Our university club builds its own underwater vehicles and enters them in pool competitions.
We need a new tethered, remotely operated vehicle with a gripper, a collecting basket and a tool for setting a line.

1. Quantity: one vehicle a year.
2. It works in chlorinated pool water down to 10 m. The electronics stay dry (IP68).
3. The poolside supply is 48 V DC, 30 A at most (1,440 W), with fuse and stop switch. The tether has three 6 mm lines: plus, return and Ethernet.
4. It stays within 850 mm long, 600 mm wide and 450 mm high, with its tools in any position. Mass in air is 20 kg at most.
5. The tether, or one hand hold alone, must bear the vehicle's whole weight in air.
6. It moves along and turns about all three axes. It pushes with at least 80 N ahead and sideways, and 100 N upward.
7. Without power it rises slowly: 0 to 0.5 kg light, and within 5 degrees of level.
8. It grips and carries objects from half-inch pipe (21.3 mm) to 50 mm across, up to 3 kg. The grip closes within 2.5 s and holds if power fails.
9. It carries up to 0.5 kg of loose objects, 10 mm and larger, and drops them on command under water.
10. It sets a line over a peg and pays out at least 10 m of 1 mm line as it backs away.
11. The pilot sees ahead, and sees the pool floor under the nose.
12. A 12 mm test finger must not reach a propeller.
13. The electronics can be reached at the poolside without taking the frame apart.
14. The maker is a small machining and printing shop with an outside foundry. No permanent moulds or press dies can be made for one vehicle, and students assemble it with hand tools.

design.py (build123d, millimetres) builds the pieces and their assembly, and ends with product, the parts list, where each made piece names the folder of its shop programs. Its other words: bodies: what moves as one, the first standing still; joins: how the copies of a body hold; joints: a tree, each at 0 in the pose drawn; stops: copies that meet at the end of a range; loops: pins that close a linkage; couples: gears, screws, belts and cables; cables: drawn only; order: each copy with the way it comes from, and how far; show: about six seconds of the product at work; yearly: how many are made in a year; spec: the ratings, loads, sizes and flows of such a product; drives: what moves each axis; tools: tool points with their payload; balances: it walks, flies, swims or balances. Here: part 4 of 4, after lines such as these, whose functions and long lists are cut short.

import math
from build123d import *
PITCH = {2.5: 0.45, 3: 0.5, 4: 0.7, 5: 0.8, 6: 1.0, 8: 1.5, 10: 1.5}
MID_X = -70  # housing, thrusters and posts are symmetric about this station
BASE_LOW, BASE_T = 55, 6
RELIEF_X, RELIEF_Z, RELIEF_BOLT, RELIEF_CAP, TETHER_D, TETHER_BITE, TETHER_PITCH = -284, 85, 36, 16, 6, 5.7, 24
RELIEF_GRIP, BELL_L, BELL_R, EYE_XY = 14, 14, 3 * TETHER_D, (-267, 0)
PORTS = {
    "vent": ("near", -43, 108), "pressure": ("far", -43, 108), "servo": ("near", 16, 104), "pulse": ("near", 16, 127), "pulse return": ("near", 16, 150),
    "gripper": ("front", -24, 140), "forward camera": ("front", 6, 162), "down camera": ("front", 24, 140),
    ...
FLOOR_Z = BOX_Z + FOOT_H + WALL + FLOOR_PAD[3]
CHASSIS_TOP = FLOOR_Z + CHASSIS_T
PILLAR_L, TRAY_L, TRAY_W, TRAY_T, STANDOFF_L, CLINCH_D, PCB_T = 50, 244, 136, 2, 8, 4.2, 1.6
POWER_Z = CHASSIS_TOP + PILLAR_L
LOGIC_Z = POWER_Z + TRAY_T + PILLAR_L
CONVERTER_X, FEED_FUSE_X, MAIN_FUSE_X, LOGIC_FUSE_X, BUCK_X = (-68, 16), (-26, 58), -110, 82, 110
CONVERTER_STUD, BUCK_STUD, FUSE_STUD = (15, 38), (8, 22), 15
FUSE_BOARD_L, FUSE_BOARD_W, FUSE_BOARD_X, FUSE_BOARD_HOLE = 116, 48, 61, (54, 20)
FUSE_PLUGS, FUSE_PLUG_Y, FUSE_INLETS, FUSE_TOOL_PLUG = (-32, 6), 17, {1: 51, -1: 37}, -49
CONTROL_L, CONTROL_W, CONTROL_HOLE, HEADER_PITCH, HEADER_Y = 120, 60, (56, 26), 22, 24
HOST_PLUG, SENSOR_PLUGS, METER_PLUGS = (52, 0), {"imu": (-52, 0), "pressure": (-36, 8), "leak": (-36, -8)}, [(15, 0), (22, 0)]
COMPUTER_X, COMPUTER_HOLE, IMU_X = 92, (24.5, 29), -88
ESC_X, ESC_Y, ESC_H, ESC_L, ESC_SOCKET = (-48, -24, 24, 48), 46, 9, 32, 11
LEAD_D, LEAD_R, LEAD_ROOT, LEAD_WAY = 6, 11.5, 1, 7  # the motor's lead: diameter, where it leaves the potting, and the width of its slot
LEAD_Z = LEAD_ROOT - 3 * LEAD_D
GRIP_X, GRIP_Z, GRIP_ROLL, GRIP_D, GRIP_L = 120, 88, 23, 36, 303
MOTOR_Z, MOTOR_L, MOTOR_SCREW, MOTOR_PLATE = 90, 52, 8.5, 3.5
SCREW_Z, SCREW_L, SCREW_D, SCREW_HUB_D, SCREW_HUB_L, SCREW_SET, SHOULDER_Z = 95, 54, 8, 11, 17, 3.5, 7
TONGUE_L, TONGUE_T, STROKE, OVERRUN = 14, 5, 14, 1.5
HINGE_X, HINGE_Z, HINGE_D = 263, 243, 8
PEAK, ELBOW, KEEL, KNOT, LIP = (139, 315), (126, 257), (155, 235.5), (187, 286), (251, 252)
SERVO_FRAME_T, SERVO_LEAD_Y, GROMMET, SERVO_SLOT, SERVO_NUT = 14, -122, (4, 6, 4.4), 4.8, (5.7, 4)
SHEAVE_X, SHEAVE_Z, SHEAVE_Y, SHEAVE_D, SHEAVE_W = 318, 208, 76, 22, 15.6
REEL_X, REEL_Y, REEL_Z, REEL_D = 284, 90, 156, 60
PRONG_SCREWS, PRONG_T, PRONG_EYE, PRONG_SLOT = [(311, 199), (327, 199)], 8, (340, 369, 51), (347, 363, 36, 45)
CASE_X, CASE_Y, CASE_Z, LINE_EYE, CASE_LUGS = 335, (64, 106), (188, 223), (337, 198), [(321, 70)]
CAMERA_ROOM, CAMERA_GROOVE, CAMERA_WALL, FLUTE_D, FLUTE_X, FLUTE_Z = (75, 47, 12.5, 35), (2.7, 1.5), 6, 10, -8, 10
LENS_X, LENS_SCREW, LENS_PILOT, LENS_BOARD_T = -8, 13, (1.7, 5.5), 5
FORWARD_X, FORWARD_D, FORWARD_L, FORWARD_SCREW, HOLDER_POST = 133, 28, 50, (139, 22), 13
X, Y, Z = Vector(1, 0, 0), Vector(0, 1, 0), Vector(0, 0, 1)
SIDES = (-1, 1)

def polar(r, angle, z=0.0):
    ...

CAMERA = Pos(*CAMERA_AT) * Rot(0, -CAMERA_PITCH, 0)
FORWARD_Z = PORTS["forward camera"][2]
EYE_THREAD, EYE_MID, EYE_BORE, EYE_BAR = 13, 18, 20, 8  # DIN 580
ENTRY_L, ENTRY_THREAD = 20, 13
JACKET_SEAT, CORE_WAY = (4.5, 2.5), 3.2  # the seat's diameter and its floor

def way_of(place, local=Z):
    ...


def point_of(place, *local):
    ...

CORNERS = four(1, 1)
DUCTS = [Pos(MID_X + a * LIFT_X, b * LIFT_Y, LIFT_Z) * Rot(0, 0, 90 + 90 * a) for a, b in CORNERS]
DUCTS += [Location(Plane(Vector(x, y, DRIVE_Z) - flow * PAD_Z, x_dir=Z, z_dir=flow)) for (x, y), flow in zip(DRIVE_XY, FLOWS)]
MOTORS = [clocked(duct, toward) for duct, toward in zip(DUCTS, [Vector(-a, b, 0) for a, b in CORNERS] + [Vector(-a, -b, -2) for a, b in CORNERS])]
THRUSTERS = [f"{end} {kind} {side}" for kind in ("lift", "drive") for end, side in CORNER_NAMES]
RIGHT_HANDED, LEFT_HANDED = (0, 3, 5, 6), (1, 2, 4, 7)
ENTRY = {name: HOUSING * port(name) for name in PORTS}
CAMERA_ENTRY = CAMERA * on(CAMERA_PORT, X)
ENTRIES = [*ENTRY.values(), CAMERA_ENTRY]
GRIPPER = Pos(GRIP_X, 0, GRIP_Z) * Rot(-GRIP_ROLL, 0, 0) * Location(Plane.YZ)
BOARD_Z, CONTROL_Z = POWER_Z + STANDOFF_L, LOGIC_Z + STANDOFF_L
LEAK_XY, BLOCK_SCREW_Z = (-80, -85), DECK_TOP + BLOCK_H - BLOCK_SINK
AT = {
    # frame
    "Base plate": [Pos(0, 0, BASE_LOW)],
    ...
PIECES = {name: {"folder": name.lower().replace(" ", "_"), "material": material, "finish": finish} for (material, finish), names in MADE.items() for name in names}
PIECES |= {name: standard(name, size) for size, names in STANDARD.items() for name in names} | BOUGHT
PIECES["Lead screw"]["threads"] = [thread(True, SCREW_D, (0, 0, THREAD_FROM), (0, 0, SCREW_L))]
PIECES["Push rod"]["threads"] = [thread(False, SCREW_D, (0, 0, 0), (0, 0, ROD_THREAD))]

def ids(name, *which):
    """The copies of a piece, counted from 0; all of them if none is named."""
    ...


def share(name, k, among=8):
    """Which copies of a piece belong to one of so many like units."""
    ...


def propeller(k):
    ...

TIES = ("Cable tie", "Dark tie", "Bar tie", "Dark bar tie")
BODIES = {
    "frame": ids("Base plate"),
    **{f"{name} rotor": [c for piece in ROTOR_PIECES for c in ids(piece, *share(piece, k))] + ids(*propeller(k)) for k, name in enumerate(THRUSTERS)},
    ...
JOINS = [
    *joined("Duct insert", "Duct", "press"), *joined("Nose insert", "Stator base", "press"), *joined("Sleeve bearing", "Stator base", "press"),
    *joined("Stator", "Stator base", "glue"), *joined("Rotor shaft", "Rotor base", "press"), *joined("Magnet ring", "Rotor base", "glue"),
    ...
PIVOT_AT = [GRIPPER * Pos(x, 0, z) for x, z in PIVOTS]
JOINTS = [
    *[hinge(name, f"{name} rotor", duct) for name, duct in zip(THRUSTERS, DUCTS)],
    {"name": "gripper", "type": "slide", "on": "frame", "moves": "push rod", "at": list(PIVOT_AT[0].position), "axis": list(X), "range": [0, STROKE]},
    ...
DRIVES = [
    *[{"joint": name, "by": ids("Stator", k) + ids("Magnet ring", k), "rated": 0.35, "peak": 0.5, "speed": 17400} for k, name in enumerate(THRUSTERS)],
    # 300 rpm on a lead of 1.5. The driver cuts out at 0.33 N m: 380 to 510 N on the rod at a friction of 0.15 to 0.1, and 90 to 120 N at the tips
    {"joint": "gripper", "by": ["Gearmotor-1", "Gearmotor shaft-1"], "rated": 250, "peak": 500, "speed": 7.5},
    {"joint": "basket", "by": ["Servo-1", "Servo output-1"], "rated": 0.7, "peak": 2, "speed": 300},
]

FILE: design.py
# ---------------------------------------------------------------- cables
JACKETS = {"black": "black rubber", "red": "#a3231f plastic", "yellow": "#e6c21c plastic", "white": "#e8e6dc plastic", "blue": "#1f6fc4 plastic", "grey": "#55575a plastic"}


def cable(d, colour, *corners):
    """A lead on the frame, straight between its corners and bent round them."""
    p = [Vector(c) for c in corners]
    runs = [(b - a).length for a, b in zip(p, p[1:])]
    ways = [(b - a).normalized() for a, b in zip(p, p[1:])]
    need = [0, *(math.tan(math.radians(a.get_angle(b)) / 2) for a, b in zip(ways, ways[1:])), 0]
    through = [(p[0], ways[0])]
    for k in range(1, len(p) - 1):
        r = min(8 * d, *(runs[n] / (need[n] + need[n + 1] or 1) for n in (k - 1, k)))
        through += [(p[k] - ways[k - 1] * r * need[k], ways[k - 1]), (p[k] + ways[k] * r * need[k], ways[k])]
    through.append((p[-1], ways[-1]))
    through = [t for t, before in zip(through, [None] + through) if before is None or (t[0] - before[0]).length > 1]
    return {"d": d, "finish": JACKETS[colour], "through": [["frame", [round(v, 2) for v in point], [round(v, 3) for v in way]] for point, way in through]}


def into(name, lead=22):
    """The last corners of a lead that enters the housing; it lies straight in its penetrator."""
    return [point_of(ENTRY[name], 0, 0, z) for z in (ENTRY_L + lead, ENTRY_L, -ENTRY_THREAD)]


def out_of(name, lead):
    """The first two corners of a lead inside the housing."""
    return point_of(ENTRY[name], 0, 0, -ENTRY_THREAD), point_of(ENTRY[name], 0, 0, -ENTRY_THREAD - lead)


def box(x, y, z):
    return Vector(MID_X + x, y, z)


def arch(a, b, z):
    """Up from one plug, across at that height, and down into another."""
    return a, Vector(a.X, a.Y, z), Vector(b.X, b.Y, z), b


def swan(a, b, way):
    """An S between two parallel runs."""
    run = (b - a).dot(way)
    reach = min((b - a).length ** 2 / (4 * run), run / 2)
    return a, a + way * reach, b - way * reach, b


def link(a, b, bulge):
    """From stud to stud, round the one between them."""
    return a, a + Vector(16, bulge, 0), b + Vector(-16, bulge, 0), b


ESC_TOP, PLUG_Z, HEADER_Z, STUD_Z = POWER_Z + TRAY_T + ESC_H, BOARD_Z + PCB_T, CONTROL_Z + PCB_T, CHASSIS_TOP + 32
FEED_D, FEED_Y, LUG_Z = 6.8, TRAY_W / 2 + 9, PLUG_Z + 10


def thruster_cables(k):
    name, (a, b), lift = THRUSTERS[k], CORNERS[k % 4], k < 4
    x = a * ESC_X[2 if lift else 3]
    root, knee = (point_of(MOTORS[k], polar(LEAD_R, 45, z)) for z in (LEAD_ROOT, LEAD_Z))
    out = way_of(MOTORS[k], polar(1, 45))
    wet = [root, knee, knee + out * (44 if lift else 50 if a > 0 else 40), *into(name, 62 if lift else 34)]
    dry = swan(out_of(name, 1)[0], box(x, b * (ESC_Y + ESC_L / 2), ESC_TOP + ESC_SOCKET / 2), -b * Y)
    plug = box(a * (FUSE_BOARD_X + FUSE_PLUGS[not lift]), b * FUSE_PLUG_Y, PLUG_Z)
    header = box(a * HEADER_PITCH * (2 - lift), b * HEADER_Y, HEADER_Z)
    return [cable(LEAD_D, "black", *wet), cable(4.4, "blue", *dry), cable(4.4, "red", *arch(box(x + 4 * b, b * (ESC_Y - 2), ESC_TOP), plug, PLUG_Z + 34)),
            cable(1.6, "white", *arch(box(x - 5 * b, b * (ESC_Y + 1.5), ESC_TOP), header, HEADER_Z + 22))]


def stud(k, pole, end):
    """A converter's terminal: the inputs are on the near side, the outputs on the far side."""
    return box(CONVERTER_X[k] + pole * CONVERTER_STUD[0], end * CONVERTER_STUD[1], STUD_Z)


def buck(pole, end):
    return box(BUCK_X + pole * BUCK_STUD[0], end * BUCK_STUD[1], STUD_Z - 8)


def fuse(x, end):
    return box(x, end * FUSE_STUD, STUD_Z - 8)


def board_feeds(k):
    """From a converter through its fuse, and round the power tray's edges to the two terminals of its fuse board."""
    s, x = SIDES[k], FEED_FUSE_X[k]
    rise, top, lug = s * 90, STUD_Z + 45, Z * 2.7
    plus, minus = (box(s * (FUSE_BOARD_X + FUSE_INLETS[pole]), 0, LUG_Z) for pole in SIDES[::-1])
    out = [box(x, -FEED_Y, STUD_Z - 6)] * (s < 0) + [box(rise, -FEED_Y, STUD_Z - 6)]
    back = [box(20, 62, STUD_Z + 2)] * (s > 0) + [box(rise, FEED_Y, STUD_Z + 2)]
    return [cable(FEED_D, "red", stud(k, 1, 1) + lug, fuse(x, 1) + lug), cable(FEED_D, "red", fuse(x, -1) + lug, *out, box(rise, -FEED_Y, top), plus),
            cable(FEED_D, "black", stud(k, -1, 1) + lug, *back, box(rise, FEED_Y, top), minus)]


def meter(k):
    """A converter's PMBus lead, round the far edges of both trays to the control board."""
    x, y = CONVERTER_X[k] + (0, -4)[k], TRAY_W / 2 + (18, 4)[k]
    return cable(2, "grey", box(x, 50, STUD_Z - 14), *arch(box(x, y, STUD_Z - 14), box(*METER_PLUGS[k], HEADER_Z), HEADER_Z + 34 - 6 * k)[:4])


def tether(name, colour, *trail):
    y = PORTS[name][1]
    _, mouth, inner = into(name)
    return cable(TETHER_D, colour, *trail, (RELIEF_X - 50, y, RELIEF_Z), *swan(Vector(RELIEF_X + RELIEF_GRIP / 2, y, RELIEF_Z), mouth, X)[1:], inner)


def servo_signal(name, x):
    """From its entry up through the logic tray's slot to the servo's header."""
    start = out_of(name, 1)[0]
    return cable(1.6, "white" if x < 0 else "yellow", start, start + Y * 8, *arch(box(2 * x, -ESC_Y, start.Z + 30 * (x < 0) + 8), box(x, -HEADER_Y, HEADER_Z), HEADER_Z + 22))


POLES = ((1, "red"), (-1, "black"))
SPLICE = [(189, -152, 102), (161, -165, 90)]
LEAD_TIE, EYE = Vector(8, -175, 93), Vector(EYE_XY[0] - 4, 0, BASE_LOW - EYE_MID)
NOOSE_X, NOOSE_Y, NOOSE_Z = (PRONG_SLOT[0] - 3, PRONG_SLOT[1] + 3), (PRONG_SLOT[2], PRONG_SLOT[3] + 3), PRONG_SCREWS[0][1] + 3
LINE_END, LOOP = Vector(CASE_X + 2, CASE_Y[0] + 8, SHEAVE_Z + 1.7), 24
# Rails
#   48 V, 30 A: surface supply, stop switch and 30 A fuse at its plug; red and black tether lines; main fuse; 4 mm2 to the two converters and the logic fuse.
#     Behind that 2 A fuse, 0.75 mm2 to the logic converter.
#   12 V, twice 75 A, not in parallel: each converter limits its own current, and feeds one fuse board by an 80 A fuse, 10 mm2 leads and M5 terminals.
#     A board gives four thrusters 17 A at most (20 A fuse, XT60 plug) and one tool 6 A (7.5 A fuse, XT30 plug), 74 A in all: the gripper in front, the servo's regulator at the rear.
#     The computer reads both currents by PMBus and holds their sum to 105 A, which is 29 A at 48 V. All drives at their peak are 39 A, which lines and main fuse bear for minutes.
#   7.4 V, 5 A: servo regulator to the basket's servo.   5 V, limited to 6 A: logic converter to the computer, and by USB to both cameras.
#   3.3 V, 50 mA: computer to control board, inertial sensor, pressure sensor and leak probe.
# Each thruster: three-core motor lead, plugged into its speed controller; a two-core supply from the fuse board; a pulse lead from the control board.
# Gripper: three cores, for supply, return and pulse. Servo: a two-core supply, a pulse lead and its return. Computer: Ethernet by the yellow tether line.
# Stop: the surface switch cuts the 48 V; without the computer's enable the control board gives no pulses and all drives stop.
CABLES = [
    *[c for k in range(8) for c in thruster_cables(k)],

    tether("plus", "red", (-720, 190, 3), (-560, 130, 3), (-430, 50, 70)), tether("data", "yellow", (-760, 150, 3), (-580, 70, 3), (-430, 10, 60)),
    tether("minus", "black", (-700, 5, 3), (-560, 20, 3), (-430, -24, 50)),
    # a polyester rope of 3 kN, spliced into the eye bolt and shorter than the lines, takes the tether's pull
    cable(4, "black", (-700, 11, 2), (-560, 26, 2), (-430, -10, 24), EYE + Vector(-90, 0, -3), *[EYE + Vector(x, y) for x, y in ((-30, -12), (0, -12), (0, 12), (-30, 12))], EYE + Vector(-90, 3, -3)),
    cable(4.4, "red", *out_of("plus", 6), fuse(MAIN_FUSE_X, 1) + Z),
    cable(4.4, "red", fuse(MAIN_FUSE_X, -1), box(-100, -20, STUD_Z + 1), box(-72, -24, STUD_Z + 1), stud(0, 1, -1)),
    cable(4.4, "black", *out_of("minus", 5), box(-106, -34, STUD_Z + 1), stud(0, -1, -1) + Z),
    *[cable(4.4, colour, *link(stud(0, pole, -1) + Z * 2, stud(1, pole, -1) + Z * 2, 12 * pole)) for pole, colour in POLES],
    cable(4.4, "red", stud(1, 1, -1), box(60, -28, STUD_Z + 3), fuse(LOGIC_FUSE_X, -1)),
    cable(2, "red", fuse(LOGIC_FUSE_X, 1), box(BUCK_X - 2, 10, STUD_Z - 8), buck(1, 1)),
    cable(2, "black", stud(1, -1, -1), box(3, -32, STUD_Z), box(8, -18, STUD_Z - 3), box(20, 0, STUD_Z - 3), box(84, 2, STUD_Z - 3), buck(-1, 1)),
    *[c for k in range(2) for c in (*board_feeds(k), meter(k))],
    *[cable(1.8, colour, buck(pole, -1), box(131, -30 + 4 * pole, STUD_Z - 8), box(133, -30 + 2 * pole, HEADER_Z + 2), box(COMPUTER_X + 29, -30 + 2 * pole, HEADER_Z + 2)) for pole, colour in POLES],
    cable(3, "yellow", *out_of("data", 10), box(-128, 20, 150), box(-126, 74, HEADER_Z + 8), box(COMPUTER_X - 18, 74, HEADER_Z + 8), box(COMPUTER_X - 18, 44.5, HEADER_Z + 8)),
    cable(2.4, "grey", *arch(box(*HOST_PLUG, HEADER_Z), box(COMPUTER_X - 24.5, -10, HEADER_Z + 8.5), HEADER_Z + 26)),
    cable(2, "grey", *arch(box(IMU_X, 0, LOGIC_Z + TRAY_T + 4.5), box(*SENSOR_PLUGS["imu"], HEADER_Z), HEADER_Z + 20)),
    cable(2, "grey", *out_of("pressure", 7), box(-62, 82, 126), *arch(box(-62, 82, 0), box(*SENSOR_PLUGS["pressure"], HEADER_Z), HEADER_Z + 30)[1:]),
    cable(1.6, "grey", *arch(box(*LEAK_XY, FLOOR_Z + 3.5), box(*SENSOR_PLUGS["leak"], HEADER_Z), HEADER_Z + 30)),
    # servo: the pulse lead and its return leave the supply lead at a potted splice, and each of the three has a penetrator of its own
    cable(4, "black", (HINGE_X - 30 - GROMMET[0], SERVO_LEAD_Y, HINGE_Z), (221, SERVO_LEAD_Y, HINGE_Z), (198, -100, 282), (176, -118, 232), (176, -142, 190), (200, -147, 107), SPLICE[1], (128, -180, 72),
          (45, -184, 67), (-20, -166, 72), *into("servo", 28)),
    cable(10, "blue", *SPLICE),
    cable(3, "white", SPLICE[1], (128, -178, 77), (55, -180, 76), LEAD_TIE, (-34, -168, 108), *into("pulse", 32)),
    cable(2, "yellow", SPLICE[1], (128, -172, 78), (70, -170, 92), LEAD_TIE + Y * 3, (-38, -166, 106), *into("pulse return", 28)),
    cable(8, "white", LEAD_TIE + Vector(1.7, 1.3, -0.6), LEAD_TIE + Vector(-1.7, 1.7, 0.6)),  # a tie round the two
    cable(2.4, "black", *out_of("servo", 8), box(0, -ESC_Y - 32, ESC_TOP - 6.5), box(0, -ESC_Y - 15, ESC_TOP - 6.5)),
    cable(2.4, "red", *arch(box(-3, 7 - ESC_Y, ESC_TOP), box(-FUSE_BOARD_X - FUSE_TOOL_PLUG, 0, PLUG_Z), PLUG_Z + 26)),
    servo_signal("pulse", -2.5), servo_signal("pulse return", 2.5),
    # gripper
    cable(2.8, "black", point_of(GRIPPER, 0, 0, MOTOR_Z - MOTOR_L - 3 - PCB_T), point_of(GRIPPER, 0, 0, -JACKET_SEAT[1])),
    cable(4.4, "black", point_of(GRIPPER, 0, 0, -JACKET_SEAT[1]), (GRIP_X - 12, 0, GRIP_Z), (GRIP_X - 27, 0, GRIP_Z), (GRIP_X - 27, 0, 117), (128, 6, 119), *into("gripper", 30)),
    cable(2.4, "red", *out_of("gripper", 10), box(124, -14, 174), box(FUSE_BOARD_X + FUSE_TOOL_PLUG, 0, 174), box(FUSE_BOARD_X + FUSE_TOOL_PLUG, 0, PLUG_Z)),
    cable(1.6, "white", *out_of("gripper", 8), box(128, -20, 177.5), box(60, 8, 177.5), box(0, 8, 177.5), box(0, ESC_Y, 172), *arch(box(0, ESC_Y, 0), box(0, HEADER_Y, HEADER_Z), HEADER_Z + 22)[1:]),
    # Line tool: the line runs from the reel over the sheave, and ends in a noose that lies round the prong's eye. The pilot sets the eye over a peg and backs off;
    # the noose draws tight, and the line pays out against the drag washer. It is wound back by hand at the poolside
    cable(1, "yellow", (REEL_X + 7, REEL_Y - 19.6, REEL_Z + 2), (SHEAVE_X - 4.7, SHEAVE_Y - 7.5, SHEAVE_Z + 10.3), LINE_END),
    cable(1, "black", LINE_END, LINE_END + Vector(5, 0, -2), (NOOSE_X[0], NOOSE_Y[1] + 4, NOOSE_Z), *[(NOOSE_X[i], NOOSE_Y[j], NOOSE_Z) for i, j in ((0, 0), (1, 0), (1, 1), (0, 1))]),
    # cameras; the forward one's lead has a loop of slack
    cable(4, "grey", point_of(CAMERA, LENS_X + 16, 0, CAMERA_ROOM[3] - 3), point_of(CAMERA_ENTRY, 0, 0, -22), point_of(CAMERA_ENTRY, 0, 0, -ENTRY_THREAD + 2)),
    cable(4, "grey", point_of(CAMERA_ENTRY, 0, 0, -ENTRY_THREAD + 2), point_of(CAMERA_ENTRY, 0, 0, ENTRY_L + 14), (312, 44, 128), (286, 38, 168), (230, 30, 140), *into("down camera", 72)),
    cable(2.4, "grey", *out_of("down camera", 9), box(128, 62, HEADER_Z + 6), box(COMPUTER_X + 19, 62, HEADER_Z + 6), box(COMPUTER_X + 19, 44.5, HEADER_Z + 6)),
    cable(4, "black", (FORWARD_X - 4, 0, FORWARD_Z), (FORWARD_X - 6 - LOOP, 0, FORWARD_Z), (FORWARD_X - 6 - LOOP, 2, FORWARD_Z - LOOP), (FORWARD_X - 6, 4, FORWARD_Z - LOOP),
          (FORWARD_X - 6, PORTS["forward camera"][1], FORWARD_Z), *into("forward camera")[1:]),
    cable(2.4, "black", *out_of("forward camera", 9), box(130, 68, HEADER_Z + 12), box(COMPUTER_X + 1, 68, HEADER_Z + 12), box(COMPUTER_X + 1, 44.5, HEADER_Z + 12)),
]


# ---------------------------------------------------------------- order of assembly
def put(names, way=None, travel=60):
    return {"put": names, **({"from": [round(v, 5) for v in way], "travel": travel} if way else {})}


def fit(name, *which, way=Z, travel=30):
    """Steps that bring copies in along an axis of their own, those of one direction together."""
    steps = {}
    for k in which or range(len(AT[name])):
        steps.setdefault(tuple(round(v, 5) for v in way_of(AT[name][k], way)), []).extend(ids(name, k))
    return [put(names, direction, travel) for direction, names in steps.items()]


def group(name, steps, way, travel):
    return [{"group": name, "steps": steps}, put(["@" + name], way, travel)]


def thruster_steps(k):
    def each(name, way=Z, travel=30):
        return fit(name, *share(name, k), way=way, travel=travel)

    rotor = [put(ids("Rotor base", k)), *each("Rotor shaft", travel=45), *each("Magnet ring", -Z)]
    duct = [put(ids("Duct", k)), *each("Duct insert")]
    flow = way_of(DUCTS[k])
    return [put(ids("Stator base", k)), *each("Nose insert"), *each("Sleeve bearing"), *each("Stator"), *group(f"rotor {k + 1}", rotor, flow, 45), *each("Collar", -Z), *each("Collar screw"),
            *fit(*propeller(k)), *each("Propeller screw"), *each("Nose cone", -Z), *each("Nose screw"), *group(f"duct {k + 1}", duct, flow, 50), *each("Duct screw"),
            *each("Outlet guard", travel=45), *each("Inlet guard", -Z, 65)]


def entry_steps(piece, k, place):
    """A penetrator, made up on its lead, with its ring from outside; then its nut from inside. The forward camera's comes in beside the camera's holder."""
    n = next(n for n, p in enumerate(ENTRIES) if p is place)
    build, bring = group(f"entry {n + 1}", [put(ids(piece, k)), *fit("Penetrator ring", n, way=-Z)], way_of(place), ENTRY_THREAD + 3)
    if place is ENTRY["forward camera"]:
        bring = {"put": bring["put"], "path": [[round(v, 3) for v in way_of(place) * bring["travel"]], [0, 16, -27], [260, 0, 0]]}
    return [build, bring, *fit("Penetrator nut", n, travel=12)]


def lift_steps(k):
    """A vertical thruster with its bracket."""
    return group(f"thruster {k + 1}", [*thruster_steps(k), put(ids("Lift bracket", k), way_of(DUCTS[k], X), 30), *fit("Thruster screw", *share("Thruster screw", k))], -Z, 60)


GRIP_DRIVE = [put(["Gearmotor-1", "Gearmotor shaft-1"]), *fit("Gripper driver", way=-Z), *fit("Motor mount"), *fit("Motor screw"), *fit("Lead screw"), *fit("Hub screw"),
              put(["Bearing inner ring-1", "Bearing outer ring-1"], X, 40), *fit("Bearing clip", way=-X), *fit("Push rod")]
GRIP_CAP = [put(["Gripper cap-1"]), *fit("Gripper ring", 1), *fit("Gripper ring", 0), *fit("Small penetrator ring"), *fit("Gripper penetrator")]
GRIPPER_STEPS = [
    put(["Gripper head-1"]), *fit("Rod seal"), *fit("Seal retainer"), *fit("Retainer screw"), *fit("Gripper ring", 3, way=-Z, travel=100), *fit("Gripper ring", 2, way=-Z, travel=100),
    *group("gripper drive", GRIP_DRIVE, -X, 150), *fit("Mount screw"), *fit("Guide screw"), *fit("Gripper tube", way=-Z, travel=180), *fit("Gripper clamp", 1, way=-X, travel=190), *fit("Gripper clamp", 0, way=-X, travel=80),
    *group("gripper cap", GRIP_CAP, -X, 30), *fit("Tube screw"), *fit("Jaw", way=X, travel=40), *[put(ids("Jaw link", k), way_of(jaw, X), 40) for k, jaw in enumerate(AT["Jaw"])],
    *fit("Pivot screw", *range(5)), *fit("Pivot nut")]
CAMERA_STEPS = [
    put(["Camera box-1"]), *fit("Camera insert"), *entry_steps("Camera penetrator", 0, CAMERA_ENTRY), *fit("Down camera", way=-Z, travel=45), *fit("Lens screw", travel=45),
    *fit("Window ring", way=-Z), *fit("Camera window", way=-Z), *fit("Window washer"), *fit("Window screw"), put(["Camera stand-1"], Y, 90), *fit("Camera screw")]
CHASSIS = [put(["Chassis plate-1"]), *fit("Converter"), *fit("Logic converter"), *fit("Main fuse"), *fit("Feed fuse"), *fit("Logic fuse"), *fit("Converter screw")]
POWER_TRAY = [put(["Power tray-1"]), *fit("Standoff", *range(8), way=-Z), *fit("Fuse board"), *fit("Board screw", *range(8)), *fit("Speed controller"), *fit("Servo regulator")]
LOGIC_TRAY = [put(["Logic tray-1"]), *fit("Standoff", *range(8, 12), way=-Z), *fit("Computer standoff", way=-Z), *fit("Control board"), *fit("Board screw", *range(8, 12)),
              *fit("Computer"), *fit("Computer screw"), *fit("Inertial sensor")]
TUB_STEPS = [put(["Housing-1"]), *fit("Lid dowel"), *fit("Leak probe", travel=170)]
# Through the deck's opening, once every lead has reached the open tub. Each tray is plugged up before the next covers it, and the shut housing is tried under vacuum at its vent plug.
HOUSING_STEPS = [
    *[s for piece in ("Penetrator", "Vent plug", "Pressure sensor") for k, place in enumerate(AT[piece]) for s in entry_steps(piece, k, place)],
    *group("chassis", CHASSIS, Z, 190), *fit("Pillar", *range(4), travel=190), *group("power tray", POWER_TRAY, Z, 130), *fit("Pillar", *range(4, 8), travel=140),
    *group("logic tray", LOGIC_TRAY, Z, 80), *fit("Tray screw", travel=80), *fit("Lid ring"), *fit("Lid", travel=40), *fit("Lid screw"), *fit("Lid float")]
SERVO_STEPS = [put(["Servo mount-1"]), *fit("Large insert", 0, 1), put(["Servo-1", "Servo output-1"], Y, 50), *fit("Servo screw", travel=40), *fit("Servo nut"), *fit("Cleat washer"), *fit("Short screw", 1)]
BASKET_STEPS = [
    put(["Basket frame-1"]), put(["Back net-1"], Vector(-1, 0, -1).normalized(), 120), put(["End net-1"], -Y), put(["End net-2"], Y),
    {"put": [c for tie in TIES for c in ids(tie)], "in_place": "tied"}, *fit("Pillow block", way=X), put(["Basket shaft-1"], -Y, 90), put(["Basket pin-1"], Y),
    *fit("Lug screw"), *group("servo", SERVO_STEPS, -Y, 30)]
TOOL_STEPS = [
    put(["Tool bracket-1"]), *fit("Large insert", 2), *fit("Sheave insert", travel=50), {"put": ["Sheave-1"], "path": [[0, -12.1, 0], [0, 0, -70]]}, *fit("Pivot screw", 5, travel=60),
    put(["Prong-1"], -Y), *fit("Prong screw"), *fit("Reel insert"), *fit("Reel"), *fit("Drag washer"), *fit("Axle", 4, travel=45)]
HOLDER_STEPS = [put(["Camera holder-1"]), *fit("Large insert", 3, 4), *fit("Forward camera", travel=50), *fit("Pinch screw", 2), *fit("Pinch nut", 2)]
DECK_STEPS = [
    put(["Deck-1"]), *fit("Handle", travel=50), *fit("Handle screw"), *[s for k in range(4) for s in lift_steps(k)], *fit("Handle nut"),
    put(ids("Trim block", 0, 1) + ids("Light trim block", 0, 1), Z), put(ids("Light trim block", 2), -Z), *fit("Long trim screw", travel=40), *fit("Trim screw"), *fit("Trim nut"),
    *[s for k in range(4, 8) for s in group(f"thruster {k + 1}", thruster_steps(k) + group(f"bracket {k + 1}", [put(ids("Thruster bracket", k - 4)), *fit("Bracket insert", *share("Bracket insert", k - 4, 4))], Z, 30)
                                             + fit("Thruster screw", *share("Thruster screw", k), travel=45), -Z, 120)], *fit("Hanger screw"),
    *fit("Mounting pad"), *fit("Pad screw"), *fit("Pad nut"), *fit("Slot screw", 0, 1), *fit("Wing nut"), {"put": ids("Deck tie"), "in_place": "tied"},
    *fit("Front latch bracket"), *fit("Rear latch bracket"), *fit("Latch screw"), *fit("Latch nut", travel=12),
    *group("front floats", [put(["Nose float-1"]), put(ids("Front float"), -Z, 30)], -Z, 140), put(ids("Side float"), -Z), *group("forward camera", HOLDER_STEPS, -Z, 130), *fit("Short screw", 2, 3),
    *group("line tool", TOOL_STEPS, X, 80), *fit("Tool washer"), *fit("Tool screw"), *fit("Tool nut")]
# A lead's plug is soldered on after its penetrator's nut has gone over it
ORDER = [
    put(["Base plate-1"]), *fit("Post"), *fit("Base screw"), put(ids("Wheel bracket"), -Z), *fit("Foot screw"), *fit("Bracket screw"),
    *fit("Wheel"), *fit("Axle", *range(4), travel=45), *fit("Axle nut"), *fit("Trim block", 2, 3, 4), *fit("Short trim screw"), *fit("Eye bolt"), *fit("Eye nut"),
    *fit("Cradle"), *fit("Cradle screw"), *fit("Foot pad"), *fit("Slot screw", 2), *fit("Slot nut"), *fit("Tether saddle"),
    *group("gripper", GRIPPER_STEPS, Z, 200), *fit("Clamp screw"), *fit("Pinch screw", 0, 1), *fit("Pinch nut", 0, 1), *group("down camera", CAMERA_STEPS, Z, 200), *fit("Stand screw"),
    *group("tub", TUB_STEPS, Z, 200), *group("deck", DECK_STEPS, Z, 220), *fit("Deck screw"),
    *group("basket", BASKET_STEPS, Z, 60), *fit("Pillow screw"), *fit("Pillow nut"), *fit("Short screw", 0), *fit("Edge clamp", way=-Z), *fit("Edge screw", travel=40), *fit("Edge nut"),
    *HOUSING_STEPS, {"put": ids("Latch hook", 0, 1), "path": [[0, 0, 12], [-40, 0, 40]]}, *fit("Latch hook", 2, 3, way=Y), *fit("Ring pin"), put(["Tether cap-1"], Z), *fit("Tether screw", travel=55)]

product = {
    "name": "Student underwater ROV",
    "yearly": 1,
    "pieces": PIECES,
    "bodies": BODIES,
    "joins": JOINS,
    "joints": JOINTS,
    "stops": [{"joint": "gripper", "at": STROKE, "between": ["Guide screw-1", "Gripper head-1"]}, {"joint": "gripper", "at": 0, "between": ["Jaw-1", "Jaw-2"]}],
    "loops": [{"between": [f"{side} link", f"{side} jaw"], "at": list(place.position), "axis": list(way_of(place, Y))} for side, place in zip(("far", "near"), PIVOT_AT[3:])],
    "couples": [{"follows": "lead screw", "drive": "gripper", "ratio": -360 / PITCH[SCREW_D], "between": ["Lead screw-1", "Push rod-1"]}],  # the screw drives the rod
    "drives": DRIVES,
    "tools": [{"on": "Jaw-1", "at": list(point_of(GRIPPER, 0, 0, GRIP_L - 30)), "payload_kg": 3},
              {"on": "Basket frame-1", "at": [KNOT[0], 0, ELBOW[1]], "payload_kg": 0.5}],
    "balances": True,
    "cables": CABLES,
    "order": ORDER,
    "show": [
        {"move": {name: 720 * (1 if k in RIGHT_HANDED else -1) for k, name in enumerate(THRUSTERS[:4])}, "seconds": 1, "steady": True},
        {"move": {**{name: 1080 * (1 if k in RIGHT_HANDED else -1) for k, name in enumerate(THRUSTERS)}, "gripper": STROKE}, "seconds": 1.6, "steady": True},
        {"move": {"gripper": 0, "basket": 120}, "seconds": 1.6},
        {"move": {**{name: 0 for name in THRUSTERS}, "basket": 0}, "seconds": 1.8},
    ],
    "spec": {"grams": 18230, "volts": 48, "watts": 1440, "ip": 68,
             "loads": [{"on": "Eye bolt-1", "newtons": 179, "way": [-1, 0, 0]}, {"on": "Tether saddle-1", "newtons": 179, "way": [-1, 0, 0]}, {"on": "Handle-1", "newtons": 179, "way": [0, 0, 1]},
                       {"in": "Housing-1", "bar": 1}, {"in": "Camera box-1", "bar": 1}]},  # 10 m of water, from outside
}
